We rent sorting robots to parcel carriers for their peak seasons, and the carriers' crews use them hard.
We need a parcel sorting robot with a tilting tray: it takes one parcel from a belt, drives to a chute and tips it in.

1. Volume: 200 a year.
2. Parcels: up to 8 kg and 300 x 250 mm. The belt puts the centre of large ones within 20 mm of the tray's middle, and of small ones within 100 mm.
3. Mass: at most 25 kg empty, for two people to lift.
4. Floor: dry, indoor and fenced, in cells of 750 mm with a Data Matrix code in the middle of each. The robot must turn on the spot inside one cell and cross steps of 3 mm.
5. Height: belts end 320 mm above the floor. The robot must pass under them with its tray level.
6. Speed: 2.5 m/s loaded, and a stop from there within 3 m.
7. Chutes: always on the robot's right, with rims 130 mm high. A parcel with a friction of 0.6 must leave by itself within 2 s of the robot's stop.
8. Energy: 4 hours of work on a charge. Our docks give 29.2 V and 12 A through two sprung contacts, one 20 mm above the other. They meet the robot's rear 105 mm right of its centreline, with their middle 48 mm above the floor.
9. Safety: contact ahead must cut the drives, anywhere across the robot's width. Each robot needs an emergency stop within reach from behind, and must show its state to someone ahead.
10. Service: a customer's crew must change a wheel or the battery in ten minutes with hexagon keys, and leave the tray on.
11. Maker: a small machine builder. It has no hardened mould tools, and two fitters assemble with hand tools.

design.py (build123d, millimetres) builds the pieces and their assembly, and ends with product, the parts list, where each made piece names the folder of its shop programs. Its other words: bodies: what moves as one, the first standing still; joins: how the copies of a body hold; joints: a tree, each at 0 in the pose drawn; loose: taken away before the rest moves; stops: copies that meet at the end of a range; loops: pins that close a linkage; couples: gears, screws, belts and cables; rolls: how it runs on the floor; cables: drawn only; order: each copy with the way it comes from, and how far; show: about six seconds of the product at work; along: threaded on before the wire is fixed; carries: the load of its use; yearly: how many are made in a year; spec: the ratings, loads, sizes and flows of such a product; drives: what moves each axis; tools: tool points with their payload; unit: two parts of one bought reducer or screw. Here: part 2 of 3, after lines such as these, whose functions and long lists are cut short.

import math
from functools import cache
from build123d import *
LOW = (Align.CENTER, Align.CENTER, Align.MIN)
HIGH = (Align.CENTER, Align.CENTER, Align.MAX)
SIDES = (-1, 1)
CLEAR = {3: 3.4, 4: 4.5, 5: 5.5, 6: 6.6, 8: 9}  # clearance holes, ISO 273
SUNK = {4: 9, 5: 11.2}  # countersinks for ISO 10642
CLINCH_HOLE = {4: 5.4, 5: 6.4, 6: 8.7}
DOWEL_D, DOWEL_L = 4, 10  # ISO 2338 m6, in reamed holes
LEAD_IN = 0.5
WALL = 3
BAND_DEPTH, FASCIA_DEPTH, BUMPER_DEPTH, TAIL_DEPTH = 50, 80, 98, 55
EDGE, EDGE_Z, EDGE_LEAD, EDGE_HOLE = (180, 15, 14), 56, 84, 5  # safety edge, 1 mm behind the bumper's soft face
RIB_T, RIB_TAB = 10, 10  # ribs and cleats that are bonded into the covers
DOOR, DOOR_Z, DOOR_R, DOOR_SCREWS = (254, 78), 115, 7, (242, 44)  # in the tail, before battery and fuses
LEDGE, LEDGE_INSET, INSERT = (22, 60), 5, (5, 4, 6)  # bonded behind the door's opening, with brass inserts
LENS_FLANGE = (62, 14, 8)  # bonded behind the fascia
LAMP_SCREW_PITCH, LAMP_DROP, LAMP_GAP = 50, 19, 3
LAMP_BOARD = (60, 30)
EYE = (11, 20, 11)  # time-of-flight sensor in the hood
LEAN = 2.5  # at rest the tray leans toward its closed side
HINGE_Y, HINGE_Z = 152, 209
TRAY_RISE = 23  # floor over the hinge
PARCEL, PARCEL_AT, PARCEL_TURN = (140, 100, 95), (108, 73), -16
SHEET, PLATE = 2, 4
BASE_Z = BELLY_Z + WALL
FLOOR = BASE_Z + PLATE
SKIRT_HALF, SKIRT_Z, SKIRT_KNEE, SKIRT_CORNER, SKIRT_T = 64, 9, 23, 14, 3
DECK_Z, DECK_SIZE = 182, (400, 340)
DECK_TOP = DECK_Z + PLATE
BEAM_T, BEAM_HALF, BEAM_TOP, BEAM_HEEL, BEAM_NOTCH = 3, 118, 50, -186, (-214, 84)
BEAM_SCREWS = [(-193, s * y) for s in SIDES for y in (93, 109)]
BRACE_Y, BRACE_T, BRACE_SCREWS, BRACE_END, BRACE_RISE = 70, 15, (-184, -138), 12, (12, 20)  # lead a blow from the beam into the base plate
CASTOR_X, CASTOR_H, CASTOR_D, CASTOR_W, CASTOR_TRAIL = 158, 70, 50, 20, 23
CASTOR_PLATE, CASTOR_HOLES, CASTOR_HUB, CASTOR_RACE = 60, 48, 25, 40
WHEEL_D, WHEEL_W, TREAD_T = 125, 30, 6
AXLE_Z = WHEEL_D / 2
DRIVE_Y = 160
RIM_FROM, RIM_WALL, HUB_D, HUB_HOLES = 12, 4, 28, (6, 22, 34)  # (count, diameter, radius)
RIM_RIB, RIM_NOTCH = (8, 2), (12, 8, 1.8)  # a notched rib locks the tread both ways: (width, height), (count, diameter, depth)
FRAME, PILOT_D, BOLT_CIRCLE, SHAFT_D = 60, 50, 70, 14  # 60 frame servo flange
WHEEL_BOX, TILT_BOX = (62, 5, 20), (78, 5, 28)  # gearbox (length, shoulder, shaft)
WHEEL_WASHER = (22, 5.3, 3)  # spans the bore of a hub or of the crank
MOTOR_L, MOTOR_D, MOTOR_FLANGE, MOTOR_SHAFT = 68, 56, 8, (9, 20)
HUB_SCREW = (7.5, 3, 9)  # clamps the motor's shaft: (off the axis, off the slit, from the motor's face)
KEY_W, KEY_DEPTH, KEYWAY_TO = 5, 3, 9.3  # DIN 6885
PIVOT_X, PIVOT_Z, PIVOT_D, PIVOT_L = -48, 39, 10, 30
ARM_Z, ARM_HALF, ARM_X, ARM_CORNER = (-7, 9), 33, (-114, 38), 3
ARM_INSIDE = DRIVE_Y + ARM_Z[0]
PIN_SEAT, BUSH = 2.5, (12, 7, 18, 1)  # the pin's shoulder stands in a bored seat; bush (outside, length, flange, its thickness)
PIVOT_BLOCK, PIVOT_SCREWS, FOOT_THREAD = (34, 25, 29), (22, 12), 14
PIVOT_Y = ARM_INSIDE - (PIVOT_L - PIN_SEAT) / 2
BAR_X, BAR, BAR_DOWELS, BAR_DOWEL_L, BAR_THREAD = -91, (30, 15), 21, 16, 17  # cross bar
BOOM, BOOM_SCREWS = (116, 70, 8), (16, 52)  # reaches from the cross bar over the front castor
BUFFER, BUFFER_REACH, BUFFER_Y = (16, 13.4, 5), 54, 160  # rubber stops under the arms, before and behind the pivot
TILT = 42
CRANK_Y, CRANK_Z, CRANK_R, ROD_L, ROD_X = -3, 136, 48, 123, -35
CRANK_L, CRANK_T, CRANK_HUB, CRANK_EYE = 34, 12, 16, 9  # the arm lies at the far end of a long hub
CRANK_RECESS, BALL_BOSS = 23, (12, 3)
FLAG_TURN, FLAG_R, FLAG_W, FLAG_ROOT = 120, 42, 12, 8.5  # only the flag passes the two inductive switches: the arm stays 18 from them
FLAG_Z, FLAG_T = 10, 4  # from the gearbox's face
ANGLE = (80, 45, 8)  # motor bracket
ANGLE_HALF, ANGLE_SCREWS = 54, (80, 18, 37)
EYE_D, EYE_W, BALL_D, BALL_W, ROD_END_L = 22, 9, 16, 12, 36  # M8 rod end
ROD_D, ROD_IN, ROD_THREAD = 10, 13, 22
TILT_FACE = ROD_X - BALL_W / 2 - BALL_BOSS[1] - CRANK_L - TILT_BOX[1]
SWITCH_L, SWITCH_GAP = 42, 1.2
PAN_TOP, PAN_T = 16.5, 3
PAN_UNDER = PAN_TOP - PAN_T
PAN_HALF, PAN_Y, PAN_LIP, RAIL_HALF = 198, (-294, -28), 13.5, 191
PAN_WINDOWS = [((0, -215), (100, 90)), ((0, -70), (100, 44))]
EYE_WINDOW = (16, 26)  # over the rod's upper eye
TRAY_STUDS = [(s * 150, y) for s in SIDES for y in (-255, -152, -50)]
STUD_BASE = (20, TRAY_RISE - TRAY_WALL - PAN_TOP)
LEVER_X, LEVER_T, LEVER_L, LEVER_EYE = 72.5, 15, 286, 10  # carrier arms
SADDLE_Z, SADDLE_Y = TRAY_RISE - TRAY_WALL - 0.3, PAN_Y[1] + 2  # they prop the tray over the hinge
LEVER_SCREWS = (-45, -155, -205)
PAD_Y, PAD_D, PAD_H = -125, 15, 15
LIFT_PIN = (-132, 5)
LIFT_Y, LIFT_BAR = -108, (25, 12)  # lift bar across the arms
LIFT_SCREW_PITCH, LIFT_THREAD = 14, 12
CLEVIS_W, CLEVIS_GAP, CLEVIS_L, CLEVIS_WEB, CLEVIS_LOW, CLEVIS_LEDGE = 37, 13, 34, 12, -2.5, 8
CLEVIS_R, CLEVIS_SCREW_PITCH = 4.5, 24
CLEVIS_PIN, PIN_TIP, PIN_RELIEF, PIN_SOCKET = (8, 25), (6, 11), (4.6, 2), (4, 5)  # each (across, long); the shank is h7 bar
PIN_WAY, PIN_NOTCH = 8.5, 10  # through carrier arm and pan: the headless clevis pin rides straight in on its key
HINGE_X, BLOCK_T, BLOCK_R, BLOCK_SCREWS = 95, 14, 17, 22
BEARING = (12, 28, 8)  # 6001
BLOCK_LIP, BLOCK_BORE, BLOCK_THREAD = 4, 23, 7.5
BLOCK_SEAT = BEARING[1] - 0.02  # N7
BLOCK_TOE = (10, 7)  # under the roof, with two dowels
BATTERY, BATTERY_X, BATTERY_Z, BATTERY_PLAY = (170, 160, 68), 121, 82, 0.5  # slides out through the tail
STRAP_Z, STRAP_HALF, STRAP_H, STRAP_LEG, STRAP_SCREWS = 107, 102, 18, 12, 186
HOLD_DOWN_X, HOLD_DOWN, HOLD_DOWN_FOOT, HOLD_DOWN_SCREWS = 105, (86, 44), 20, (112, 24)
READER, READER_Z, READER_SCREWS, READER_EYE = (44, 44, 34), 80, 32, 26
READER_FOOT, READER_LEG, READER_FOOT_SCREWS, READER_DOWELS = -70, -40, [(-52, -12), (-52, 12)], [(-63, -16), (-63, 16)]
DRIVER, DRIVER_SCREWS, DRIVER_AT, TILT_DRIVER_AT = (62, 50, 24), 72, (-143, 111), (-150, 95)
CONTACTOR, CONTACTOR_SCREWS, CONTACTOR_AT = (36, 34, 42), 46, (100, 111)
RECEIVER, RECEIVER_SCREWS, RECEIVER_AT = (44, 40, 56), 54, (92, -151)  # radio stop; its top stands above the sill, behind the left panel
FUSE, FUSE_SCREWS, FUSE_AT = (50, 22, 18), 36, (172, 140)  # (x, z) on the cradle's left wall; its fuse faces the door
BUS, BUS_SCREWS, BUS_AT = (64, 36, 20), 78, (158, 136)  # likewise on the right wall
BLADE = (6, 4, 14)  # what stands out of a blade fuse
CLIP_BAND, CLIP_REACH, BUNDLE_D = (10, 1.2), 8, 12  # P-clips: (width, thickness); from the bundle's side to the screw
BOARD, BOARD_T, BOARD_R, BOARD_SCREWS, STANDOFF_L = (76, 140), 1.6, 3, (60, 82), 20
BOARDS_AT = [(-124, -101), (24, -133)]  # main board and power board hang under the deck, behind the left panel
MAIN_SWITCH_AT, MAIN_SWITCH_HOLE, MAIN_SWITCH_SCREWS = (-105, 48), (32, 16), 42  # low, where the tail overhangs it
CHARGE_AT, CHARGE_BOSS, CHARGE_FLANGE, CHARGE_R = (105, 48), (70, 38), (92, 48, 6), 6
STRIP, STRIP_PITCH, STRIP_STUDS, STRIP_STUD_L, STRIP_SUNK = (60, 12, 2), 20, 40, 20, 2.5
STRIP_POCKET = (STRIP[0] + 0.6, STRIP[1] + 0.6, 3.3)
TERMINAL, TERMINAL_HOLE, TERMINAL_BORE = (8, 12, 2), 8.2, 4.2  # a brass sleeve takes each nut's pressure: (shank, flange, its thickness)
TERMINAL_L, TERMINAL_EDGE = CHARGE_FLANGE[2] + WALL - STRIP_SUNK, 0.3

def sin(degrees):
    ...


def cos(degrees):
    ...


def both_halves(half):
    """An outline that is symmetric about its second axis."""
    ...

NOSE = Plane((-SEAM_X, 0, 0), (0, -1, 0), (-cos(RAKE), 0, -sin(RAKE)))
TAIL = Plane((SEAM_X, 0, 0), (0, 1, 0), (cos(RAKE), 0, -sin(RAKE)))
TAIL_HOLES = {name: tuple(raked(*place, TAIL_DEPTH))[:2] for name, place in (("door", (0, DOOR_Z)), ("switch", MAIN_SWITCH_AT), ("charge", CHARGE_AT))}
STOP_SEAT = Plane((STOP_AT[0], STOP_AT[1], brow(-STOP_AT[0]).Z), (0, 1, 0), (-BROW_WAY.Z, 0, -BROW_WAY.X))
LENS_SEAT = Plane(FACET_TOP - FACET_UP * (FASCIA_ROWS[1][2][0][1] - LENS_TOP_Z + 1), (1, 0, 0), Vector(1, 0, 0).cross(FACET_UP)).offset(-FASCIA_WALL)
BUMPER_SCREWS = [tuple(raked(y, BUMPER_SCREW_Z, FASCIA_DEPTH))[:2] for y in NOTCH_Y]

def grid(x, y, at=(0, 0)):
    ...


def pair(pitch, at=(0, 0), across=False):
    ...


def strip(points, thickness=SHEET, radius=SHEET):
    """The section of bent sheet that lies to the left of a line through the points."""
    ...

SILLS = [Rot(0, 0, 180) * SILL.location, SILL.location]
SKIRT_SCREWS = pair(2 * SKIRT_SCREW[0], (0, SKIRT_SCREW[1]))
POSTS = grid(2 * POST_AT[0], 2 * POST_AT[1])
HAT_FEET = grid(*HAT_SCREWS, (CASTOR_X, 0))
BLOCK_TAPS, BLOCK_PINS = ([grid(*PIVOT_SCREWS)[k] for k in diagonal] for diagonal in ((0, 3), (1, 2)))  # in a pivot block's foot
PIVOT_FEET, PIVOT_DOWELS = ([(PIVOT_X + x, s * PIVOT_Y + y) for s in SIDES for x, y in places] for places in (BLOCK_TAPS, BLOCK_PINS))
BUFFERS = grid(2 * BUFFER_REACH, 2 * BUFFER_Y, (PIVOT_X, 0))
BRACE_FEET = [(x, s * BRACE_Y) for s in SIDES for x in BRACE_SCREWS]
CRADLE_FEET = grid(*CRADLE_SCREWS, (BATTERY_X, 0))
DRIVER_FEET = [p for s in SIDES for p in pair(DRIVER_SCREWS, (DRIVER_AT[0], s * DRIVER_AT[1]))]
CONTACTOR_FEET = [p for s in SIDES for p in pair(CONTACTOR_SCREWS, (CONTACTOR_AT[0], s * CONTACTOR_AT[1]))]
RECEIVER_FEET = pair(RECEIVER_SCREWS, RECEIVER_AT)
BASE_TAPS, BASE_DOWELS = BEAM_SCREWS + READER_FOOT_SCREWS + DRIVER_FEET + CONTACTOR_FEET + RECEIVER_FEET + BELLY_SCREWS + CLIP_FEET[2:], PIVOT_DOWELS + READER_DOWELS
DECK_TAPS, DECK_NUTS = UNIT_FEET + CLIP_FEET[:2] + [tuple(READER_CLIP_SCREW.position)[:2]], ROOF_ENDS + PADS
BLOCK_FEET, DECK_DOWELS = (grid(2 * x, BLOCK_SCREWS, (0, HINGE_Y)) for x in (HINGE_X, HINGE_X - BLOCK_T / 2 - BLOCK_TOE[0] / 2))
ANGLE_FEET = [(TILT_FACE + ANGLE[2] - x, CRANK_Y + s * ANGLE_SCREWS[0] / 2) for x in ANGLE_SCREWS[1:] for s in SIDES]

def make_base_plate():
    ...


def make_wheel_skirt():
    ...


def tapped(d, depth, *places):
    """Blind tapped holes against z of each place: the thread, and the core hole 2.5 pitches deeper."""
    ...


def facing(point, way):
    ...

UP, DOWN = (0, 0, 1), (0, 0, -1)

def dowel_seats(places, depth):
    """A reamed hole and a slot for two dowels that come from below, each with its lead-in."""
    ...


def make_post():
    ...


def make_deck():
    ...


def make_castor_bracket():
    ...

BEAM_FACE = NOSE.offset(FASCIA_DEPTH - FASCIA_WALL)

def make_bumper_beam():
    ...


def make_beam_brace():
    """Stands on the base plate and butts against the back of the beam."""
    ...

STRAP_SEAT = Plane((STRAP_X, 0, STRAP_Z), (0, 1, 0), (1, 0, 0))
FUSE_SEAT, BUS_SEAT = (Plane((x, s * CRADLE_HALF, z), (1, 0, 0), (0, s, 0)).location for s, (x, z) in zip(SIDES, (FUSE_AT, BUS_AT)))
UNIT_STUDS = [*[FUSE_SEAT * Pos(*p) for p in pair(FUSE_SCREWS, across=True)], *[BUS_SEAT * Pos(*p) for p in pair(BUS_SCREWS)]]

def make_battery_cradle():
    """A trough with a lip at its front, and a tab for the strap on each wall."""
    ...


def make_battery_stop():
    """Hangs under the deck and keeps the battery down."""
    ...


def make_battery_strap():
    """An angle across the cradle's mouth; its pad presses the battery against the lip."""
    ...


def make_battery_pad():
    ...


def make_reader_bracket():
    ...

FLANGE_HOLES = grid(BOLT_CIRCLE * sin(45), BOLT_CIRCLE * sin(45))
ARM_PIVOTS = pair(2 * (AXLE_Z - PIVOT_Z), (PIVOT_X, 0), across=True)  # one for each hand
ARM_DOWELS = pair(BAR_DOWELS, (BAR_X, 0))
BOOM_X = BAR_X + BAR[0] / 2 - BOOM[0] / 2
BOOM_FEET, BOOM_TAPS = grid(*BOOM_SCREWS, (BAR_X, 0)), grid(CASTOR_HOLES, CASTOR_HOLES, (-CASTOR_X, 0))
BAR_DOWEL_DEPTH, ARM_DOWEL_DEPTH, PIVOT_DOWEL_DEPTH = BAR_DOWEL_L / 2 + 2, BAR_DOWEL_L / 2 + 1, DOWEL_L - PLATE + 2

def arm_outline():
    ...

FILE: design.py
def make_swing_arm():
    seats = Pos(0, 0, ARM_Z[0]) * dowel_seats(ARM_DOWELS, ARM_DOWEL_DEPTH)
    with BuildPart() as arm:
        with BuildSketch(Plane.XY.offset(ARM_Z[0])):
            add(arm_outline())
            Circle(PILOT_D / 2, mode=Mode.SUBTRACT)
        extrude(amount=ARM_Z[1] - ARM_Z[0])
        Box(FRAME + 2, 2 * ARM_HALF, -ARM_Z[0], align=HIGH, mode=Mode.SUBTRACT)  # the gearbox's seat
        chamfer(arm.edges().filter_by(GeomType.CIRCLE).filter_by(lambda e: e.is_closed).sort_by(Axis.Z)[0], LEAD_IN)
        with Locations(*[(*p, ARM_Z[1]) for p in FLANGE_HOLES]):
            CounterSinkHole(CLEAR[5] / 2, SUNK[5] / 2, counter_sink_angle=90)
        with Locations(*[facing((*p, ARM_Z[0]), DOWN) for p in ARM_PIVOTS]):
            CounterSinkHole(PIVOT_D / 2, PIVOT_D / 2 + LEAD_IN, PIN_SEAT, 90)
            Hole(8 / 2)
        add(seats, mode=Mode.SUBTRACT)
        with Locations((BAR_X, 0)):
            Hole(CLEAR[8] / 2)
    return arm.part


def make_cross_bar():
    """Ties both arms; two dowels in each end carry the front castor's moment."""
    ends = lambda places: [facing((x, s * ARM_INSIDE, AXLE_Z), (0, s, 0)) for s in SIDES for x, _ in places]
    with BuildPart() as bar:
        with Locations((BAR_X, 0, AXLE_Z)):
            Box(BAR[0], 2 * ARM_INSIDE, BAR[1])
        add(tapped(8, BAR_THREAD, *ends([(BAR_X, 0)])), mode=Mode.SUBTRACT)
        with Locations(*ends(ARM_DOWELS)):
            Hole(DOWEL_D / 2, BAR_DOWEL_DEPTH)
        with Locations(*BOOM_FEET):
            Hole(5 / 2)
    return bar.part


def make_castor_boom():
    with BuildPart() as boom:
        with Locations((BOOM_X, 0, CASTOR_H)):
            Box(*BOOM, align=LOW)
        with Locations(*BOOM_FEET):
            Hole(CLEAR[5] / 2)
        with Locations(*BOOM_TAPS):
            Hole(6 / 2)
    return boom.part


def make_pivot_block():
    seats = dowel_seats(BLOCK_PINS, PIVOT_DOWEL_DEPTH)
    with BuildPart() as block:
        Box(*PIVOT_BLOCK, align=LOW)
        with Locations(*[facing((0, s * PIVOT_BLOCK[1] / 2, PIVOT_Z - FLOOR), (0, s, 0)) for s in SIDES]):
            CounterSinkHole(BUSH[0] / 2, BUSH[0] / 2 + LEAD_IN, counter_sink_angle=90)
        add(tapped(6, FOOT_THREAD, *[facing((*p, 0), DOWN) for p in BLOCK_TAPS]), mode=Mode.SUBTRACT)
        add(seats, mode=Mode.SUBTRACT)
    return block.part


def sleeve(outside, bore, length):
    with BuildPart() as ring:
        Cylinder(outside / 2, length, align=LOW)
        Hole(bore / 2)
    return ring.part


RIM_R = WHEEL_D / 2 - TREAD_T
HUB_FROM, HUB_TO = WHEEL_BOX[1], sum(WHEEL_BOX[1:]) + 0.5
HUB_WINDOWS = [(HUB_HOLES[2] * cos(a), HUB_HOLES[2] * sin(a)) for a in range(30, 390, 360 // HUB_HOLES[0])]
RIB_FROM, RIB_R = RIM_FROM + (WHEEL_W - RIM_RIB[0]) / 2, RIM_R + RIM_RIB[1]
RIM_NOTCHES = [p.position for p in PolarLocations(RIB_R - RIM_NOTCH[2] + RIM_NOTCH[1] / 2, RIM_NOTCH[0])]


def rim_rib():
    with BuildPart() as rib:
        with BuildSketch(Plane.XY.offset(RIB_FROM)):
            Circle(RIB_R)
            Circle(RIM_R - 1, mode=Mode.SUBTRACT)
            with Locations(*RIM_NOTCHES):
                Circle(RIM_NOTCH[1] / 2, mode=Mode.SUBTRACT)
        extrude(amount=RIM_RIB[0])
    return rib.part


def make_wheel_hub():
    bore, end, rib = SHAFT_D / 2, RIM_FROM + WHEEL_W, rim_rib()
    with BuildPart() as hub:
        with BuildSketch(Plane.XZ):
            Polygon((bore + LEAD_IN, HUB_FROM), (HUB_D / 2, HUB_FROM), (HUB_D / 2, RIM_FROM), (RIM_R, RIM_FROM), (RIM_R, end), (RIM_R - RIM_WALL, end),
                    (RIM_R - RIM_WALL, HUB_TO), (bore, HUB_TO), (bore, HUB_FROM + LEAD_IN), align=None)
        revolve()
        add(rib)
        with Locations(*HUB_WINDOWS):
            Hole(HUB_HOLES[1] / 2)
        Box(KEYWAY_TO, KEY_W, 2 * end, align=(Align.MIN, Align.CENTER, Align.MIN), mode=Mode.SUBTRACT)
    return hub.part


def make_wheel_washer():
    return sleeve(*WHEEL_WASHER)


def make_tread():
    rib = rim_rib()
    with BuildPart() as tread:
        with Locations((0, 0, RIM_FROM)):
            Cylinder(WHEEL_D / 2, WHEEL_W, align=LOW)
        fillet(tread.edges().filter_by(GeomType.CIRCLE), 3)
        Hole(RIM_R)
        add(rib, mode=Mode.SUBTRACT)
    return tread.part


# ---------------------------------------------------------------- Tilt drive and carrier

def turned(point, degrees):
    return (point[0] * cos(degrees) - point[1] * sin(degrees), point[0] * sin(degrees) + point[1] * cos(degrees))


def lift_pin(tilt):
    y, z = turned(LIFT_PIN, LEAN - tilt)
    return HINGE_Y + y, HINGE_Z + z


def crank_angle(tilt):
    """From +y toward +z; the crank swings through the left side."""
    y, z = lift_pin(tilt)
    reach = math.hypot(y - CRANK_Y, z - CRANK_Z)
    return math.degrees(math.atan2(z - CRANK_Z, y - CRANK_Y) + math.acos((CRANK_R ** 2 + reach ** 2 - ROD_L ** 2) / (2 * CRANK_R * reach)))


CRANK_START, CRANK_SWEEP = crank_angle(0), crank_angle(0) - crank_angle(TILT)
TILT_SWITCHES = [tuple(round(v, 1) for v in turned((FLAG_R, 0), a + FLAG_TURN)) for a in (CRANK_START, CRANK_START - CRANK_SWEEP)]
ANGLE_TAPS = [(y - CRANK_Y, DECK_Z - CRANK_Z, x - TILT_FACE) for x, y in ANGLE_FEET]


def make_motor_bracket():
    top = DECK_Z - CRANK_Z
    with BuildPart() as bracket:
        with Locations((0, top, ANGLE[2])):
            Box(2 * ANGLE_HALF, ANGLE[0], ANGLE[2], align=(Align.CENTER, Align.MAX, Align.MAX))
            Box(2 * ANGLE_HALF, ANGLE[2], ANGLE[1], align=(Align.CENTER, Align.MAX, Align.MAX))
        Hole(PILOT_D / 2)
        chamfer(bracket.edges().filter_by(GeomType.CIRCLE).sort_by(Axis.Z)[0], LEAD_IN)
        with Locations(*[(*p, ANGLE[2]) for p in FLANGE_HOLES]):
            CounterSinkHole(CLEAR[5] / 2, SUNK[5] / 2, ANGLE[2], 90)
        with Locations(*TILT_SWITCHES):
            Hole(8 / 2)
        with Locations(*[facing(p, (0, 1, 0)) for p in ANGLE_TAPS]):
            Hole(5 / 2, ANGLE[2])
    return bracket.part


def crank_outline():
    slope = math.degrees(math.asin((CRANK_HUB - CRANK_EYE) / CRANK_R))
    a, b = turned((0, CRANK_HUB), -slope), turned((0, CRANK_EYE), -slope)
    with BuildSketch() as plan:
        Circle(CRANK_HUB)
        Polygon(a, (a[0], -a[1]), (CRANK_R + b[0], -b[1]), (CRANK_R + b[0], b[1]), align=None)
        with Locations((CRANK_R, 0)):
            Circle(CRANK_EYE)
    return plan.sketch.face()


def flag_outline():
    with BuildSketch() as plan:
        Circle(CRANK_HUB)
        with Locations(turned((FLAG_R / 2, 0), FLAG_TURN)):
            SlotCenterToCenter(FLAG_R, FLAG_W, rotation=FLAG_TURN)
        fillet(plan.vertices().sort_by_distance((*turned((CRANK_HUB, 0), FLAG_TURN), 0))[:2], FLAG_ROOT)
    return plan.sketch.face()


FLAG_FROM, CRANK_SEAT = FLAG_Z - TILT_BOX[1], TILT_BOX[2] + 0.5


def make_crank():
    """The key bears over 20 mm. A washer and screw in the recess, under the rod's path, clamp the hub against the shaft's shoulder."""
    arm, flag = Pos(0, 0, CRANK_L) * crank_outline(), Pos(0, 0, FLAG_FROM) * flag_outline()
    with BuildPart() as crank:
        Cylinder(CRANK_HUB, CRANK_L, align=LOW)
        extrude(arm, amount=CRANK_T, dir=DOWN)
        extrude(flag, amount=FLAG_T, dir=UP)
        with Locations(facing((0, 0, 0), DOWN)):
            CounterSinkHole(SHAFT_D / 2, SHAFT_D / 2 + LEAD_IN, counter_sink_angle=90)
        with Locations((0, 0, CRANK_L)):
            Hole(CRANK_RECESS / 2, CRANK_L - CRANK_SEAT)
        with Locations((CRANK_R, 0, CRANK_L)):
            Cylinder(BALL_BOSS[0] / 2, BALL_BOSS[1], align=LOW)
            Hole(6 / 2)
        Box(KEYWAY_TO, KEY_W, CRANK_L, align=(Align.MIN, Align.CENTER, Align.MIN), mode=Mode.SUBTRACT)
    return crank.part


ROD_BAR = ROD_L - 2 * (ROD_END_L - ROD_IN)


def make_rod():
    with BuildPart() as rod:
        Cylinder(8 / 2, ROD_BAR)
        chamfer(rod.edges().filter_by(GeomType.CIRCLE), 1)
        Cylinder(ROD_D / 2, ROD_BAR - 2 * ROD_THREAD)
    return rod.part


LIFT_LOW = PAN_UNDER - LIFT_BAR[1]
CLEVIS_SCREWS = pair(CLEVIS_SCREW_PITCH, (0, (PAN_UNDER + LIFT_LOW) / 2))
LIFT_SCREWS = pair(LIFT_SCREW_PITCH, (LIFT_Y + LIFT_BAR[0] / 2, (PAN_UNDER + LIFT_LOW) / 2))


def clevis_gap():
    return Pos(0, -CLEVIS_WEB) * RectangleRounded(CLEVIS_GAP, CLEVIS_L + 4, CLEVIS_R, align=(Align.CENTER, Align.MAX), mode=Mode.PRIVATE).face()


def make_clevis():
    """The lift bar lands on its ledge, and two screws draw them together. Its cheeks and web guide the rod's eye to the pin."""
    gap = clevis_gap()
    with BuildPart() as clevis:
        with BuildSketch(Plane.YZ):
            Polygon((-CLEVIS_L, CLEVIS_LOW), (CLEVIS_LEDGE, CLEVIS_LOW), (CLEVIS_LEDGE, LIFT_LOW), (0, LIFT_LOW), (0, PAN_UNDER), (-CLEVIS_L, PAN_UNDER), align=None)
        extrude(amount=CLEVIS_W / 2, both=True)
        extrude(gap, amount=PAN_TOP, both=True, mode=Mode.SUBTRACT)
        chamfer(clevis.edges().group_by(Axis.Z)[0].filter_by(lambda e: abs(e.center().X) <= CLEVIS_GAP / 2 + 0.1 and e.center().Y < 0), 2 * LEAD_IN)
        with Locations(facing((CLEVIS_W / 2, LIFT_PIN[0] - LIFT_Y, LIFT_PIN[1]), (1, 0, 0))):
            CounterSinkHole(8 / 2, 8 / 2 + LEAD_IN, CLEVIS_W / 2, 90)
            Hole(6 / 2)
        add(tapped(5, LIFT_THREAD, *[facing((x, 0, z), (0, 1, 0)) for x, z in CLEVIS_SCREWS]), mode=Mode.SUBTRACT)
    return clevis.part


def make_clevis_pin():
    """Its shoulder seats on the far cheek."""
    with BuildPart() as pin:
        Cylinder(CLEVIS_PIN[0] / 2, CLEVIS_PIN[1], align=LOW)
        chamfer(pin.edges().group_by(Axis.Z)[0], LEAD_IN)
        Cylinder(PIN_RELIEF[0] / 2, PIN_RELIEF[1], align=HIGH)
        with Locations((0, 0, -PIN_RELIEF[1])):
            Cylinder(PIN_TIP[0] / 2, PIN_TIP[1] - PIN_RELIEF[1], align=HIGH)
        chamfer(pin.edges().group_by(Axis.Z)[0], 2 * LEAD_IN)
        with Locations((0, 0, CLEVIS_PIN[1])):
            Hole(PIN_SOCKET[0] / 2, PIN_SOCKET[1] + 2)
        with BuildSketch(Plane.XY.offset(CLEVIS_PIN[1])):
            RegularPolygon(PIN_SOCKET[0] / 2 + 0.05, 6, major_radius=False)
        extrude(amount=-PIN_SOCKET[1], mode=Mode.SUBTRACT)
    return pin.part


LIFT_HALF = LEVER_X - LEVER_T / 2


def make_lift_bar():
    with BuildPart() as bar:
        with Locations((0, LIFT_Y + LIFT_BAR[0] / 2, PAN_UNDER)):
            Box(2 * LIFT_HALF, *LIFT_BAR, align=HIGH)
        with Locations(*[facing((ROD_X + x, LIFT_Y, z), (0, 1, 0)) for x, z in CLEVIS_SCREWS]):
            Hole(CLEAR[5] / 2)
        add(tapped(5, LIFT_THREAD, *[facing((s * LIFT_HALF, *p), (s, 0, 0)) for s in SIDES for p in LIFT_SCREWS]), mode=Mode.SUBTRACT)
    return bar.part


def make_carrier_arm():
    """Its lower edge lies level on a rubber pad."""
    under = lambda y: (y, (DECK_TOP + PAD_H - HINGE_Z - y * sin(LEAN)) / cos(LEAN))
    with BuildPart() as arm:
        with BuildSketch():
            Polygon(under(-LEVER_L), under(0), (0, PAN_UNDER), (-LEVER_L, PAN_UNDER), align=None)
            Polygon((SADDLE_Y, 0), (LEVER_EYE, 0), (LEVER_EYE, SADDLE_Z - 3), (LEVER_EYE - 3, SADDLE_Z), (SADDLE_Y, SADDLE_Z), align=None)
            Circle(LEVER_EYE)
            Circle(10 / 2, mode=Mode.SUBTRACT)
            with Locations(*LIFT_SCREWS):
                Circle(CLEAR[5] / 2, mode=Mode.SUBTRACT)
            with Locations(LIFT_PIN):
                Circle(PIN_WAY / 2, mode=Mode.SUBTRACT)
        extrude(amount=LEVER_T, dir=UP)
        add(tapped(4, 9, *[facing((y, PAN_UNDER, LEVER_T / 2), (0, 1, 0)) for y in LEVER_SCREWS]), mode=Mode.SUBTRACT)
    return arm.part


PAN_SCREWS = [(s * LEVER_X, y) for s in SIDES for y in LEVER_SCREWS]


def make_carrier_pan():
    corner = PAN_Y[0] + 2 * PAN_T + 1
    with BuildPart() as pan:
        with BuildSketch(Plane.XZ.offset(-corner)):
            add(strip(both_halves([(PAN_HALF, PAN_TOP - PAN_LIP), (PAN_HALF, PAN_TOP)]), PAN_T, PAN_T))
        extrude(amount=corner - PAN_Y[1])
        with BuildSketch(Plane.YZ):
            add(strip([(corner + PAN_T, PAN_TOP), (PAN_Y[0], PAN_TOP), (PAN_Y[0], PAN_TOP - PAN_LIP)], PAN_T, PAN_T))
        extrude(amount=RAIL_HALF, both=True)
        with BuildSketch(Plane.XY.offset(PAN_UNDER)):
            for place, size in [*PAN_WINDOWS, ((ROD_X, LIFT_PIN[0]), EYE_WINDOW)]:
                with Locations(place):
                    RectangleRounded(*size, 6)
            for places, d in ((TRAY_STUDS, CLEAR[6]), (PAN_SCREWS, CLEAR[4])):
                with Locations(*places):
                    Circle(d / 2)
        extrude(amount=PAN_T, mode=Mode.SUBTRACT)
        with BuildSketch(Plane.YZ.offset(PAN_HALF)):
            with Locations((LIFT_PIN[0], LIFT_PIN[1] - PIN_NOTCH / 2)):
                SlotCenterToCenter(PIN_NOTCH, PIN_NOTCH, rotation=90)
        extrude(amount=-PAN_T, mode=Mode.SUBTRACT)
    return pan.part


def block_outline():
    with BuildSketch() as plan:
        Circle(BLOCK_R)
        Rectangle(2 * BLOCK_R, HINGE_Z - DECK_TOP, align=(Align.CENTER, Align.MAX))
    return plan.sketch.face()


BLOCK_FOOT = DECK_TOP - HINGE_Z
BLOCK_SOLE, TOE_DOWELS = Plane((0, BLOCK_FOOT, -BLOCK_TOE[0] / 2), (1, 0, 0), (0, 1, 0)), pair(BLOCK_SCREWS)


def make_hinge_block():
    plan, seats = block_outline(), BLOCK_SOLE.location * dowel_seats(TOE_DOWELS, BLOCK_TOE[1])
    with BuildPart() as block:
        extrude(plan, amount=BLOCK_T, dir=UP)
        with Locations((0, BLOCK_FOOT, 0)):
            Box(2 * BLOCK_R, BLOCK_TOE[1], BLOCK_TOE[0], align=(Align.CENTER, Align.MIN, Align.MAX))
        with Locations((0, 0, BLOCK_T)):
            CounterSinkHole(BLOCK_SEAT / 2, BLOCK_SEAT / 2 + LEAD_IN, BLOCK_T - BLOCK_LIP, 90)
        Hole(BLOCK_BORE / 2)
        add(tapped(5, BLOCK_THREAD, *[facing((x, BLOCK_FOOT, BLOCK_T / 2), (0, -1, 0)) for x, _ in pair(BLOCK_SCREWS)]), mode=Mode.SUBTRACT)
        add(seats, mode=Mode.SUBTRACT)
    return block.part


# ---------------------------------------------------------------- Boards and charging contacts

STRIP_PLACES = pair(STRIP_PITCH, across=True)
STRIP_HOLES = grid(STRIP_STUDS, STRIP_PITCH)


def make_charge_block():
    with BuildPart() as block:
        with BuildSketch():
            RectangleRounded(*CHARGE_FLANGE[:2], CHARGE_R)
        extrude(amount=-CHARGE_FLANGE[2])
        with BuildSketch():
            RectangleRounded(*CHARGE_BOSS, CHARGE_R)
        extrude(amount=WALL)
        with BuildSketch(Plane.XY.offset(WALL)):
            with Locations(*STRIP_PLACES):
                RectangleRounded(*STRIP_POCKET)
        extrude(amount=-STRIP_SUNK, mode=Mode.SUBTRACT)
        with Locations(*STRIP_HOLES):
            Hole(TERMINAL_HOLE / 2)
    return block.part


def make_terminal_sleeve():
    with BuildPart() as terminal:
        Cylinder(TERMINAL[0] / 2, TERMINAL_L, align=LOW)
        chamfer(terminal.edges().group_by(Axis.Z)[-1], TERMINAL_EDGE)
        Cylinder(TERMINAL[1] / 2, TERMINAL[2], align=HIGH)
        Hole(TERMINAL_BORE / 2)
    return terminal.part


def make_charge_strip():
    with BuildPart() as contact:
        with BuildSketch():
            RectangleRounded(*STRIP[:2], 3)
            with Locations(*pair(STRIP_STUDS)):
                Circle(4 / 2, mode=Mode.SUBTRACT)
        extrude(amount=STRIP[2])
    return contact.part


def bare_board(size, holes):
    with BuildPart() as board:
        with BuildSketch():
            RectangleRounded(*size, BOARD_R)
            with Locations(*holes):
                Circle(3.2 / 2, mode=Mode.SUBTRACT)
        extrude(amount=BOARD_T)
    return board.part


def make_main_board():
    return bare_board(BOARD, grid(*BOARD_SCREWS))


def make_power_board():
    return bare_board(BOARD, grid(*BOARD_SCREWS))


def make_lamp_board():
    return bare_board(LAMP_BOARD, pair(LAMP_SCREW_PITCH))


# ---------------------------------------------------------------- Bought units

def flange(z, thickness):
    """A square 60 frame flange that ends at z."""
    with BuildPart() as plate:
        with BuildSketch(Plane.XY.offset(z)):
            RectangleRounded(FRAME, FRAME, 4)
        extrude(amount=-thickness)
    return plate.part


def socket(point, way, size=(12, 10, 8)):
    """A keyed socket whose mouth lies at the point."""
    with BuildPart() as housing:
        with Locations(facing(point, way)):
            Box(*size, align=HIGH)
            Box(size[0] - 3, size[1] - 3, 2, align=HIGH, mode=Mode.SUBTRACT)
            with Locations((0, size[1] / 2)):
                Box(2, 4, 2, align=HIGH, mode=Mode.SUBTRACT)
    return housing.part


def hub_screw_seat(length):
    return facing((*HUB_SCREW[:2], HUB_SCREW[2] - length), (0, 1, 0))


def make_gearbox(length, shoulder, shaft):
    with BuildPart() as case:
        Cylinder(FRAME / 2 - 1, length, align=HIGH)
        add(flange(0, 12))
        add(flange(12 - length, 12))
        Cylinder(PILOT_D / 2 - 0.02, 3, align=LOW)
        with Locations((0, 0, -2)):
            Cylinder(20.1, length - 28, align=HIGH, mode=Mode.SUBTRACT)  # planet carrier and bearings
        Hole(17.1 / 2)
        with Locations((0, 0, -length)):
            Cylinder(12.1, 26, align=LOW, mode=Mode.SUBTRACT)
            Cylinder(PILOT_D / 2, 3, align=LOW, mode=Mode.SUBTRACT)
        with Locations(*FLANGE_HOLES):
            Cylinder(5 / 2, 12, align=HIGH, mode=Mode.SUBTRACT)
        with Locations(*[(*p, -length) for p in FLANGE_HOLES]):
            Cylinder(4 / 2, 12, align=LOW, mode=Mode.SUBTRACT)
        with Locations(hub_screw_seat(length)):
            Cylinder(3.2, FRAME, align=LOW, mode=Mode.SUBTRACT)  # way in for the key
    return case.part


def key_seat(shoulder, shaft):
    return Plane((SHAFT_D / 2 - KEY_DEPTH, 0, shoulder + shaft / 2), (0, 0, 1), (1, 0, 0))


def key_length(shaft):
    return max(length for length in (12, 16, 20, 25) if length <= shaft - 3)


def make_gearbox_output(length, shoulder, shaft):
    with BuildPart() as output:
        Cylinder(SHAFT_D / 2 - 0.01, shoulder + shaft, align=LOW)
        chamfer(output.edges().group_by(Axis.Z)[-1], LEAD_IN)
        with Locations((0, 0, shoulder)):
            Cylinder(17 / 2, shoulder + 3, align=HIGH)
        with Locations((0, 0, -2.1)):
            Cylinder(20, length - 34, align=HIGH)
        with BuildSketch(key_seat(shoulder, shaft)):
            SlotOverall(key_length(shaft), KEY_W)
        extrude(amount=KEY_W, mode=Mode.SUBTRACT)
        with Locations((0, 0, shoulder + shaft)):
            Hole(5 / 2, 13)
    return output.part


def make_gearbox_input(length, shoulder, shaft):
    with BuildPart() as sun:
        with Locations((0, 0, 4 - length)):
            Cylinder(12, 23, align=LOW)  # clamping hub
            Cylinder(MOTOR_SHAFT[0] / 2, MOTOR_SHAFT[1] - 3, align=LOW, mode=Mode.SUBTRACT)
            with Locations((0, 0, 22.1)):
                Cylinder(19, 5.3, align=LOW)
            Box(12, 1, 12, align=(Align.MIN, Align.CENTER, Align.MIN), mode=Mode.SUBTRACT)
        with Locations(hub_screw_seat(length)):
            Cylinder(3, 12, align=LOW, mode=Mode.SUBTRACT)
            Cylinder(3.2 / 2, HUB_SCREW[1], align=HIGH, mode=Mode.SUBTRACT)
            Hole(3 / 2, 14)
    return sun.part


MOTOR_SOCKETS = {"power": (-MOTOR_D / 2 - 7, 0, -34), "encoder": (-MOTOR_D / 2 - 7, 0, -56)}


def make_motor():
    with BuildPart() as motor:
        Cylinder(MOTOR_D / 2, MOTOR_L, align=HIGH)
        chamfer(motor.edges().group_by(Axis.Z)[0], 2)
        add(flange(0, MOTOR_FLANGE))
        Cylinder(PILOT_D / 2 - 0.02, 2.5, align=LOW)
        with Locations((0, 0, -6)):
            Cylinder(14.3, 40, align=HIGH, mode=Mode.SUBTRACT)  # air gap
        with Locations((0, 0, 2.5)):
            Cylinder(MOTOR_SHAFT[0] / 2 + 0.05, MOTOR_L - 4, align=HIGH, mode=Mode.SUBTRACT)
        with Locations(*FLANGE_HOLES):
            Hole(CLEAR[4] / 2, MOTOR_FLANGE)
        for point in MOTOR_SOCKETS.values():
            add(socket(point, (-1, 0, 0), (12, 12, 9)))
    return motor.part


def make_motor_rotor():
    with BuildPart() as rotor:
        with Locations((0, 0, MOTOR_SHAFT[1])):
            Cylinder(MOTOR_SHAFT[0] / 2, MOTOR_SHAFT[1] + MOTOR_L - 8, align=HIGH)
        with Locations((0, 0, -6.1)):
            Cylinder(14, 39.8, align=HIGH)
    return rotor.part


CASTOR_AXLE = (-CASTOR_TRAIL, 0, CASTOR_D / 2 - CASTOR_H)


def make_castor_plate():
    with BuildPart() as plate:
        Box(CASTOR_PLATE, CASTOR_PLATE, 2, align=HIGH)
        fillet(plate.edges().filter_by(Axis.Z), 5)
        with Locations(*grid(CASTOR_HOLES, CASTOR_HOLES)):
            Hole(6.2 / 2)
        with Locations((0, 0, -2)):
            Cone(18.4, 14.4, 3.9, align=HIGH)  # ball race
            Cylinder(4, 11, align=HIGH)  # king pin
        with Locations((0, 0, -12.1)):
            Cone(3.6, 5.8, 1.8, align=HIGH)
    return plate.part

def make_castor_fork():
    with BuildPart() as fork:
        with BuildSketch(Plane.YZ):
            add(strip(both_halves([(CASTOR_HUB / 2, -CASTOR_H), (CASTOR_HUB / 2, -12)])[::-1], 2, 3))
        extrude(amount=CASTOR_D, both=True)
        with BuildSketch(Plane.XZ):
            with Locations(CASTOR_AXLE[::2]):
                Circle(8)
            with Locations((0, -14)):
                Rectangle(CASTOR_RACE, 8)
            make_hull()
        extrude(amount=CASTOR_D, both=True, mode=Mode.INTERSECT)
        with Locations((0, 0, -10)):
            Cone(CASTOR_RACE / 2, 18.4, 4, align=LOW)
            Cylinder(4.1, 12, mode=Mode.SUBTRACT)
        with Locations(facing(CASTOR_AXLE, (0, 1, 0))):
            Cylinder(3, CASTOR_HUB + 12)
        with BuildSketch(*[facing(Vector(CASTOR_AXLE) + (0, s * (CASTOR_HUB / 2 + 2), 0), (0, s, 0)) for s in SIDES]):
            RegularPolygon(4.8, 6, major_radius=False)
        extrude(amount=3.9)
    return fork.part


def make_castor_wheel():
    with BuildPart() as wheel:
        with Locations(facing(CASTOR_AXLE, (0, 1, 0))):
            Cylinder(CASTOR_D / 2, CASTOR_W)
        fillet(wheel.edges().filter_by(GeomType.CIRCLE), 3)
        with Locations(facing(CASTOR_AXLE, (0, 1, 0))):
            Cylinder(7.4, CASTOR_HUB - 0.4)
            Hole(3.1)
    return wheel.part


def make_rod_end():
    with BuildPart() as body:
        Cylinder(EYE_D / 2, EYE_W, rotation=(90, 0, 0))
        fillet(body.edges().filter_by(GeomType.CIRCLE), 1.3)
        with BuildSketch(Plane.XY.offset(-ROD_END_L)):
            RegularPolygon(13 / 2, 6, major_radius=False)
        extrude(amount=5)
        with Locations((0, 0, -ROD_END_L)):
            Cylinder(12.5 / 2, ROD_END_L - 9.5, align=LOW)
            Cylinder(8 / 2, 16, align=LOW, mode=Mode.SUBTRACT)
        Sphere(BALL_D / 2 + 0.03, mode=Mode.SUBTRACT)
    return body.part


def make_rod_end_ball():
    with BuildPart() as ball:
        Sphere(BALL_D / 2)
        Box(BALL_D, BALL_W, BALL_D, mode=Mode.INTERSECT)
        Cylinder(8 / 2, BALL_W, rotation=(90, 0, 0), mode=Mode.SUBTRACT)
    return ball.part


def make_bush():
    with BuildPart() as bush:
        Cylinder(BUSH[0] / 2, BUSH[1] - BUSH[3], align=HIGH)
        Cylinder(BUSH[2] / 2, BUSH[3], align=LOW)
        Hole(PIVOT_D / 2)
    return bush.part


def make_bearing_outer():
    with BuildPart() as ring:
        add(sleeve(BEARING[1], 17.7, BEARING[2]))
        with Locations((0, 0, 0), (0, 0, BEARING[2])):
            Cylinder(23.5 / 2, 0.6, mode=Mode.SUBTRACT)  # the seals lie below the faces
    return ring.part


def make_bearing_inner():
    return sleeve(17.6, BEARING[0], BEARING[2])


def make_rest_pad():
    with BuildPart() as pad:
        Cone(PAD_D / 2, 6.3, PAD_H, align=LOW)
        Cylinder(4 / 2, 13, align=HIGH)
    return pad.part


def make_tilt_switch():
    with BuildPart() as switch:
        Cylinder(8 / 2, SWITCH_L - 6, align=HIGH)
        Cylinder(3, SWITCH_L, align=HIGH)
    return switch.part


def module(size, pitch, across, sockets, fuses=()):
    """A box with two screw ears, its sockets (mouth, way), and blade fuses in its +x end."""
    with BuildPart() as box:
        Box(*size, align=LOW)
        fillet(box.edges().filter_by(Axis.Z), 2)
        with BuildSketch():
            SlotCenterToCenter(pitch, 10, rotation=90 * across)
            with Locations(*pair(pitch, across=across)):
                Circle(CLEAR[4] / 2, mode=Mode.SUBTRACT)
        extrude(amount=SHEET)
        for point, way in sockets.values():
            add(socket(point, way))
        for y in fuses:
            with Locations((size[0] / 2, y, size[2] - 2)):
                Box(*BLADE, align=(Align.MIN, Align.CENTER, Align.MAX))
    return box.part


DRIVER_SOCKETS = {name: ((x, y, DRIVER[2] + 7), UP) for name, x, y in (("supply", 20, 15), ("power", 0, 15), ("encoder", 20, -15), ("bus", -20, -15))}
CONTACTOR_SOCKETS = {name: ((x, y, CONTACTOR[2] + 7), UP) for name, x, y in (("in", 10, 9), ("out", -10, 9), ("coil", 0, -9))}
FUSE_SOCKETS = {name: ((x, 0, FUSE[2] + 7), UP) for name, x in (("in", 15), ("out", -15))}
RECEIVER_SOCKETS = {"board": ((-12, 0, RECEIVER[2] + 7), UP)}
BUS_SOCKETS = {name: ((x, y, BUS[2] + 7), UP) for name, x, y in (
    ("tilt", -24, -9), ("right", -8, -9), ("minus", 24, -9), ("left", -24, 9), ("plus", -8, 9), ("board", 8, 9), ("charge", 24, 9))}
HANDLE, HANDLE_DROP = (20, 64, 12), 17
BATTERY_SOCKETS = {name: ((BATTERY[0] / 2 + 7, y, BATTERY[2] - HANDLE_DROP), (1, 0, 0)) for name, y in (("plus", -66), ("minus", 66), ("bus", -46))}
READER_SOCKET = ((0, 0, READER[2] + 7), UP)


def make_servo_driver():
    return module(DRIVER, DRIVER_SCREWS, False, DRIVER_SOCKETS)


def make_contactor():
    return module(CONTACTOR, CONTACTOR_SCREWS, False, CONTACTOR_SOCKETS)


def make_radio_receiver():
    return module(RECEIVER, RECEIVER_SCREWS, False, RECEIVER_SOCKETS)


def make_fuse_holder():
    return module(FUSE, FUSE_SCREWS, True, FUSE_SOCKETS, [0])


def make_bus_block():
    return module(BUS, BUS_SCREWS, False, BUS_SOCKETS, [-13, -8, 13])


def make_battery():
    with BuildPart() as battery:
        Box(*BATTERY, align=LOW)
        fillet(battery.edges(), 4)
        with Locations((BATTERY[0] / 2, 0, BATTERY[2] - HANDLE_DROP)):
            Box(*HANDLE, align=(Align.MIN, Align.CENTER, Align.CENTER))
            Box(HANDLE[0] - 5, HANDLE[1] - 10, HANDLE[2], align=(Align.MIN, Align.CENTER, Align.CENTER), mode=Mode.SUBTRACT)
        for point, way in BATTERY_SOCKETS.values():
            add(socket(point, way))
    return battery.part


def make_code_reader():
    with BuildPart() as reader:
        Box(*READER, align=LOW)
        fillet(reader.edges().filter_by(Axis.Z), 3)
        Cylinder(READER_EYE / 2 - 1, 3, align=LOW, mode=Mode.SUBTRACT)  # ring light
        Cylinder(6, 3, align=LOW)  # lens
        with Locations(*grid(READER_SCREWS, READER_SCREWS)):
            Cylinder(3 / 2, 8, align=LOW, mode=Mode.SUBTRACT)
        add(socket(*READER_SOCKET))
    return reader.part


def make_obstacle_sensor():
    with BuildPart() as sensor:
        Box(*EYE, align=(Align.MIN, Align.CENTER, Align.CENTER))
    return sensor.part


def make_safety_edge():
    with BuildPart() as edge:
        Box(*EDGE, align=LOW)
        fillet(edge.edges().filter_by(Axis.X).group_by(Axis.Z)[-1], 6)
    return edge.part


STOP_NECK, STOP_DEEP, STOP_TRAVEL = 9.5, 34, 4


def make_stop_button():
    with BuildPart() as body:
        Cylinder(10, 5, align=LOW)
        Cylinder(8, STOP_NECK, align=HIGH)
        with Locations((0, 0, 5)):
            Hole(6.6, 2 * STOP_TRAVEL)
    return body.part


def make_stop_contacts():
    with BuildPart() as contacts:
        with Locations((0, 0, -STOP_NECK)):
            Box(20, 20, 6, align=HIGH)  # clips onto the button's end
            fillet(contacts.edges().filter_by(Axis.Z), 2)
            Box(17.6, 17.8, STOP_DEEP - STOP_NECK - 6, align=HIGH)
            Box(11.6, 13.8, STOP_DEEP - STOP_NECK, align=HIGH)  # four solder tabs in their sleeve
    return contacts.part


def make_stop_head():
    with BuildPart() as head:
        with Locations((0, 0, 13)):
            Cylinder(15, 14, align=LOW)
            fillet(head.edges().group_by(Axis.Z)[-1], 7)
            Cylinder(6.5, 8 + STOP_TRAVEL, align=HIGH)
    return head.part


MAIN_SWITCH_BODY, ROCKER, ROCKER_PIVOT, ROCKER_THROW = (52, 20, 44), (24, 11, 14), 2, 24
MAIN_SWITCH_HOLES = pair(MAIN_SWITCH_SCREWS)
MAIN_SWITCH_TERMINALS = {name: ((x, 0, -MAIN_SWITCH_BODY[2]), DOWN) for name, x in (("in", -13), ("out", 13))}


def make_main_switch():
    with BuildPart() as body:
        Box(*MAIN_SWITCH_BODY, align=HIGH)
        fillet(body.edges().filter_by(Axis.Z), 2)
        Box(ROCKER[0] + 4, ROCKER[1] + 0.2, 10, align=HIGH, mode=Mode.SUBTRACT)
        with Locations(facing((0, 0, -ROCKER_PIVOT), (0, 1, 0))):
            Cylinder(1.55, ROCKER[1] + 4.2, mode=Mode.SUBTRACT)
        with Locations(*MAIN_SWITCH_HOLES):
            Hole(3 / 2, 8)
        with Locations(*[facing(*terminal) for terminal in MAIN_SWITCH_TERMINALS.values()]):
            Hole(3, 4)
    return body.part


def make_main_switch_knob():
    half, top = ROCKER[0] / 2, ROCKER[2] - 4
    with BuildPart() as knob:
        with BuildSketch(Plane.XZ):
            Polygon((-half, -4), (half, -4), (half, top), (0, top - 2.5), (-half, top), align=None)
        extrude(amount=ROCKER[1] / 2, both=True)
        Cylinder(1.5, ROCKER[1] + 4, rotation=(90, 0, 0))
    return knob.part


def make_parcel():
    with BuildPart() as parcel:
        Box(*PARCEL, align=LOW)
        fillet(parcel.edges(), 2)
    return parcel.part


# ---------------------------------------------------------------- Standard parts

def hexagon_socket(d, top):
    with BuildPart() as key:
        with BuildSketch(Plane.XY.offset(top)):
            RegularPolygon(0.33 * d, 6, major_radius=False)
        extrude(amount=-0.45 * d)
    return key.part


@cache
def cap_screw(d, length):  # ISO 4762
    with BuildPart() as screw:
        Cylinder(0.75 * d + 0.5, d, align=LOW)
        chamfer(screw.edges().group_by(Axis.Z)[-1], d / 10)
        Cylinder(d / 2, length, align=HIGH)
        add(hexagon_socket(d, d), mode=Mode.SUBTRACT)
    return screw.part


@cache
def button_screw(d, length):  # ISO 7380; with d = 2.9 the pan head of a tapping screw
    head, high = {2.9: (5.5, 2.4), 3: (5.7, 1.65), 4: (7.6, 2.2), 5: (9.5, 2.75), 6: (10.5, 3.3)}[d]
    with BuildPart() as screw:
        with BuildSketch(Plane.XZ):
            with BuildLine():
                Polyline((0.42 * d, high), (0, high), (0, -length), (d / 2, -length), (d / 2, 0), (head / 2, 0), (head / 2, 0.15 * high))
                RadiusArc((head / 2, 0.15 * high), (0.42 * d, high), -head / 2)
            make_face()
        revolve()
        add(hexagon_socket(0.9 * d, high), mode=Mode.SUBTRACT)
    return screw.part


@cache
def sunk_screw(d, length):  # ISO 10642
    with BuildPart() as screw:
        Cone(d / 2, SUNK[d] / 2, (SUNK[d] - d) / 2, align=HIGH)
        Cylinder(d / 2, length, align=HIGH)
        add(hexagon_socket(d, 0), mode=Mode.SUBTRACT)
    return screw.part


@cache
def shoulder_screw(d, length):  # ISO 7379
    thread, reach, head, high = {8: (6, 11, 13, 5.5), 10: (8, 13, 16, 7), 12: (10, 16, 18, 8)}[d]
    with BuildPart() as screw:
        Cylinder(thread / 2, reach, align=HIGH)
        Cylinder(d / 2 - 0.01, length, align=LOW)
        with Locations((0, 0, length)):
            Cylinder(head / 2, high, align=LOW)
        add(hexagon_socket(thread, length + high), mode=Mode.SUBTRACT)
    return screw.part


@cache
def stud(d, length):
    with BuildPart() as pin:
        Cylinder(d / 2, length, align=LOW)
    return pin.part


@cache
def dowel(length):  # ISO 2338
    with BuildPart() as pin:
        Cylinder(DOWEL_D / 2, length, align=LOW)
        chamfer(pin.edges().filter_by(GeomType.CIRCLE), 0.4)
    return pin.part


def heat_set_insert():
    with BuildPart() as insert:
        Cylinder(INSERT[0] / 2, INSERT[2], align=HIGH)
        Hole(INSERT[1] / 2)
    return insert.part


def rubber_buffer():
    with BuildPart() as buffer:
        Cone(BUFFER[1] / 2, BUFFER[0] / 2, BUFFER[2], align=HIGH)
    return buffer.part


LUG, LUG_BARREL = (8, 4.3, 1.6), (4.2, 7, 14)  # (ring, hole, thickness); (diameter, length, end)


def ring_lug():
    with BuildPart() as lug:
        with BuildSketch():
            Circle(LUG[0] / 2)
            Rectangle(LUG_BARREL[2] - 2, LUG_BARREL[0] - 1, align=(Align.MIN, Align.CENTER))
            Circle(LUG[1] / 2, mode=Mode.SUBTRACT)
        extrude(amount=LUG[2])
        with Locations(facing((LUG_BARREL[2], 0, LUG_BARREL[0] / 2), (1, 0, 0))):
            Cylinder(LUG_BARREL[0] / 2, LUG_BARREL[1], align=HIGH)
    return lug.part


def bonding_stud():
    with BuildPart() as fastener:
        Cylinder(STUD_BASE[0] / 2, STUD_BASE[1], align=LOW)
        Cylinder(5 / 2, 12, align=HIGH)
    return fastener.part


@cache
def nut(d, flats, high, insert=0):
    with BuildPart() as hexagon:
        with BuildSketch():
            RegularPolygon(flats / 2, 6, major_radius=False)
        extrude(amount=high)
        Cylinder(0.45 * flats, high + insert, align=LOW)
        Hole(d / 2)
    return hexagon.part


@cache
def clinch_nut(d):
    across, high = {4: (7.9, 2), 5: (8.7, 2), 6: (11, 4)}[d]
    with BuildPart() as body:
        Cylinder(across / 2, high, align=LOW)
        Cylinder(CLINCH_HOLE[d] / 2, 0.9, align=HIGH)
        Hole(d / 2)
    return body.part


def p_clip(d):
    """Closed round its cable, which runs along y; the screw lies at +x."""
    width, t = CLIP_BAND
    with BuildPart() as clip:
        with BuildSketch():
            SlotCenterToCenter(2 * (d / 2 + CLIP_REACH), width)
            split(bisect_by=Plane.YZ)
            with Locations((d / 2 + CLIP_REACH, 0)):
                Circle(4.4 / 2, mode=Mode.SUBTRACT)
        extrude(amount=2 * t)
        with Locations(facing((0, 0, d / 2 + t), (0, 1, 0))):
            Cylinder(d / 2 + t, width)
            Hole(d / 2)
    return clip.part


def parallel_key(length):
    with BuildPart() as key:
        with BuildSketch():
            SlotOverall(length, KEY_W)
        extrude(amount=KEY_W)
    return key.part


# ---------------------------------------------------------------- Places

def on(z, places, way=UP):
    return [facing((*p, z), way) for p in places]


def within(frames, places):
    return [frame * place for frame in frames for place in places]


HALVES = [Rot(0, 0, 180), Location()]  # left and right, or nose and tail
DRIVES = [Plane((0, s * DRIVE_Y, AXLE_Z), (1, 0, 0), (0, s, 0)).location for s in SIDES]
WHEEL_MOTORS = within(DRIVES, [Pos(0, 0, -WHEEL_BOX[0])])
PIVOTS = [Pos(PIVOT_X, s * PIVOT_Y, FLOOR) for s in SIDES]
BAR_ENDS = [Plane((0, s * ARM_INSIDE, AXLE_Z), (1, 0, 0), (0, s, 0)).location for s in SIDES]
CASTORS = [Location((s * CASTOR_X, 0, CASTOR_H), (0, 0, 180)) for s in SIDES]
BOARDS = [Plane((*at, DECK_TOP - STANDOFF_L), (0, 1, 0), DOWN).location for at in BOARDS_AT]
DRIVERS = [*[Pos(DRIVER_AT[0], s * DRIVER_AT[1], FLOOR) for s in SIDES], Location((*TILT_DRIVER_AT, DECK_Z), (180, 0, 0))]
CONTACTORS = [Pos(CONTACTOR_AT[0], s * CONTACTOR_AT[1], FLOOR) for s in SIDES]
RADIO = Pos(*RECEIVER_AT, FLOOR)
PACK, STRAP = Pos(BATTERY_X, 0, BATTERY_Z), STRAP_SEAT.location
TILT_DRIVE = Plane((TILT_FACE, CRANK_Y, CRANK_Z), (0, 1, 0), (1, 0, 0)).location
TILT_MOTOR = TILT_DRIVE * Location((0, 0, -TILT_BOX[0]), (0, 0, 180))
TILT_SHAFT = TILT_DRIVE * Rot(0, 0, CRANK_START)
CRANK = TILT_DRIVE * Location((0, 0, TILT_BOX[1]), (0, 0, CRANK_START))
SWITCHES = within([TILT_DRIVE], on(FLAG_Z - SWITCH_GAP, TILT_SWITCHES))
CRANK_PIN = Vector(ROD_X, CRANK_Y + CRANK_R * cos(CRANK_START), CRANK_Z + CRANK_R * sin(CRANK_START))
ROD_TOP = Vector(ROD_X, *lift_pin(0))
ROD_WAY = (ROD_TOP - CRANK_PIN).normalized()
ROD_ENDS = [Plane(point, Vector(1, 0, 0).cross(ROD_WAY * s), ROD_WAY * s).location for s, point in zip(SIDES, (CRANK_PIN, ROD_TOP))]
BLOCKS = [Plane((s * (HINGE_X - BLOCK_T / 2), HINGE_Y, HINGE_Z), (0, s, 0), (s, 0, 0)).location for s in SIDES]
CARRIER = Location((0, HINGE_Y, HINGE_Z), (LEAN, 0, 0))
TRAY = CARRIER * Pos(0, -HINGE_Y, TRAY_RISE)
TRAY_ACROSS, TRAY_UP = (0, cos(LEAN), sin(LEAN)), (0, -sin(LEAN), cos(LEAN))
LENS = NOSE.location * LENS_SEAT.location
LAMP = LENS * Pos(0, -LAMP_DROP, -LENS_FLANGE[2] - LAMP_GAP - BOARD_T)
DOOR_SEAT, CHARGE, MAIN_SWITCH = (TAIL.location * Pos(*TAIL_HOLES[name], TAIL_DEPTH - WALL) for name in ("door", "charge", "switch"))
LEDGES = within([DOOR_SEAT], [half * Pos(DOOR_SCREWS[0] / 2, 0, -RIB_T) for half in HALVES])
STOP = STOP_SEAT.location
TERMINALS = within([CHARGE], [Location((*p, -CHARGE_FLANGE[2] - TERMINAL[2]), (180, 0, 0)) for p in STRIP_HOLES])
TERMINAL_TOPS = [*TERMINALS[:2], *within(TERMINALS[2:], [Pos(0, 0, LUG[2])])]  # the outer two carry the lugs
BEAM_WASHER, TRAY_WASHER, STRIP_WASHER = (12, 4.3, 1), (10, 5.3, 1), (9, 4.3, 0.8)  # ISO 7093 M4, ISO 7089 M5 and M4

if __name__ == "__main__":
    assembly = Compound(children=[
        Pos(0, 0, 0) * make_base_plate(),  # Base plate-1
        *[half * make_wheel_skirt() for half in HALVES],  # Wheel skirt
        *[p * sunk_screw(4, 10) for p in within(SILLS, on(SKIRT_T, SKIRT_SCREWS))],  # Skirt screw
        *[p * dowel(DOWEL_L) for p in on(BASE_Z, BASE_DOWELS) + on(DECK_Z, DECK_DOWELS)],  # Dowel
        *[p * make_post() for p in on(FLOOR, POSTS)],  # Post
        *[p * button_screw(6, 16) for p in on(BASE_Z, POSTS, DOWN) + on(DECK_TOP, POSTS)],  # Post screw
        Pos(0, 0, DECK_Z) * make_deck(),  # Deck-1
        *[p * clinch_nut(4) for p in on(DECK_Z, DECK_NUTS, DOWN) + within([BEAM_FACE.location], on(-BEAM_T, BUMPER_SCREWS, DOWN))
          + on(DECK_Z - SHEET, CRADLE_FEET, DOWN) + within([STRAP], on(-SHEET, pair(STRAP_SCREWS), DOWN)) + within(SILLS, on(-PLATE, SKIRT_SCREWS, DOWN))],  # Clinch nut M4
        Pos(0, 0, 0) * make_bumper_beam(),  # Bumper beam-1
        *[p * sleeve(*BEAM_WASHER) for p in on(FLOOR + BEAM_T, BEAM_SCREWS)],  # Beam washer
        *[p * button_screw(4, 8) for p in on(FLOOR + BEAM_T + BEAM_WASHER[2], BEAM_SCREWS)],  # Beam screw
        *[Plane.XZ.offset(-s * BRACE_Y - BRACE_T / 2).location * make_beam_brace() for s in SIDES],  # Beam brace
        *[p * button_screw(6, 16) for p in on(BASE_Z, BRACE_FEET, DOWN)],  # Brace screw
        *[p * button_screw(4, 6) for p in on(FLOOR + SHEET, READER_FOOT_SCREWS + DRIVER_FEET + CONTACTOR_FEET + RECEIVER_FEET)],  # Floor screw

        Pos(CASTOR_X, 0, 0) * make_castor_bracket(),  # Castor bracket-1
        *[p * clinch_nut(5) for p in on(FLOOR + SHEET, HAT_FEET)],  # Clinch nut M5
        *[p * clinch_nut(6) for p in on(CASTOR_H + SHEET, grid(CASTOR_HOLES, CASTOR_HOLES, (CASTOR_X, 0)))],  # Clinch nut M6
        *[p * make_castor_plate() for p in CASTORS],  # Castor plate
        *[p * make_castor_fork() for p in CASTORS],  # Castor fork
        *[p * make_castor_wheel() for p in CASTORS],  # Castor wheel
        *[p * button_screw(6, 10) for p in within(CASTORS, on(-2, grid(CASTOR_HOLES, CASTOR_HOLES), DOWN))],  # Castor screw
        *[p * button_screw(5, 10) for p in on(BASE_Z, HAT_FEET, DOWN)],  # Bracket screw

        *[p * make_gearbox(*WHEEL_BOX) for p in DRIVES],  # Wheel gearbox
        *[p * make_gearbox_output(*WHEEL_BOX) for p in DRIVES],  # Wheel gearbox output
        *[p * make_gearbox_input(*WHEEL_BOX) for p in DRIVES],  # Wheel gearbox input
        *[p * make_motor() for p in [*WHEEL_MOTORS, TILT_MOTOR]],  # Motor
        *[p * make_motor_rotor() for p in [*WHEEL_MOTORS, TILT_MOTOR]],  # Motor rotor
        *[p * cap_screw(4, 16) for p in within([*WHEEL_MOTORS, TILT_MOTOR], on(-MOTOR_FLANGE, FLANGE_HOLES, DOWN))],  # Motor screw
        *[p * hub_screw_seat(box[0]) * cap_screw(3, 10) for p, box in zip([*DRIVES, TILT_DRIVE], (WHEEL_BOX, WHEEL_BOX, TILT_BOX))],  # Hub screw
        *[p * sunk_screw(5, 16) for p in within(DRIVES, on(ARM_Z[1], FLANGE_HOLES)) + within([TILT_DRIVE], on(ANGLE[2], FLANGE_HOLES))],  # Gearbox screw
        *[p * make_swing_arm() for p in DRIVES],  # Swing arm
        *[p * key_seat(*WHEEL_BOX[1:]).location * parallel_key(key_length(WHEEL_BOX[2])) for p in DRIVES],  # Wheel key
        *[p * make_wheel_hub() for p in DRIVES],  # Wheel hub
        *[p * make_tread() for p in DRIVES],  # Tread
        *[p * make_wheel_washer() for p in [*within(DRIVES, [Pos(0, 0, HUB_TO)]), CRANK * Pos(0, 0, CRANK_SEAT)]],  # Wheel washer
        *[p * button_screw(5, 12) for p in within(DRIVES, [Pos(0, 0, HUB_TO + WHEEL_WASHER[2])])],  # Wheel screw
        Pos(0, 0, 0) * make_cross_bar(),  # Cross bar-1
        *[p * dowel(BAR_DOWEL_L) for p in within(BAR_ENDS, on(-BAR_DOWEL_L / 2, ARM_DOWELS))],  # Bar dowel
        *[p * cap_screw(8, 30) for p in within(DRIVES, [Pos(BAR_X, 0, ARM_Z[1])])],  # Bar screw
        Pos(0, 0, 0) * make_castor_boom(),  # Castor boom-1
        *[p * button_screw(5, 20) for p in on(CASTOR_H + BOOM[2], BOOM_FEET)],  # Boom screw
        *[p * make_pivot_block() for p in PIVOTS],  # Pivot block
        *[p * make_bush() for p in within(PIVOTS, [facing((0, s * PIVOT_BLOCK[1] / 2, PIVOT_Z - FLOOR), (0, s, 0)) for s in SIDES])],  # Bush
        *[facing((PIVOT_X, s * (ARM_INSIDE + PIN_SEAT), PIVOT_Z), (0, -s, 0)) * shoulder_screw(PIVOT_D, PIVOT_L) for s in SIDES],  # Pivot pin
        *[p * button_screw(6, 16) for p in on(BASE_Z, PIVOT_FEET, DOWN)],  # Pivot block screw
        *[p * rubber_buffer() for p in on(FLOOR, BUFFERS, DOWN)],  # Buffer

        Pos(0, 0, 0) * make_reader_bracket(),  # Reader bracket-1
        Pos(0, 0, READER_Z) * make_code_reader(),  # Code reader-1
        *[p * button_screw(3, 8) for p in on(READER_Z - SHEET, grid(READER_SCREWS, READER_SCREWS), DOWN)],  # Reader screw
        Pos(0, 0, 0) * make_battery_cradle(),  # Battery cradle-1
        Pos(HOLD_DOWN_X, 0, 0) * make_battery_stop(),  # Battery stop-1
        *[p * button_screw(4, 10) for p in on(DECK_TOP, CRADLE_FEET)],  # Cradle screw
        PACK * make_battery(),  # Battery-1
        STRAP * make_battery_pad(),  # Battery pad-1
        STRAP * make_battery_strap(),  # Battery strap-1
        *[STRAP * p * button_screw(4, 8) for p in on(SHEET, pair(STRAP_SCREWS))],  # Strap screw
        FUSE_SEAT * make_fuse_holder(),  # Fuse holder-1
        BUS_SEAT * make_bus_block(),  # Bus block-1
        *[p * Pos(0, 0, -SHEET) * stud(4, 10) for p in UNIT_STUDS],  # Unit stud
        *[p * Pos(0, 0, SHEET) * nut(4, 7, 3.2, 1.8) for p in UNIT_STUDS],  # Unit nut
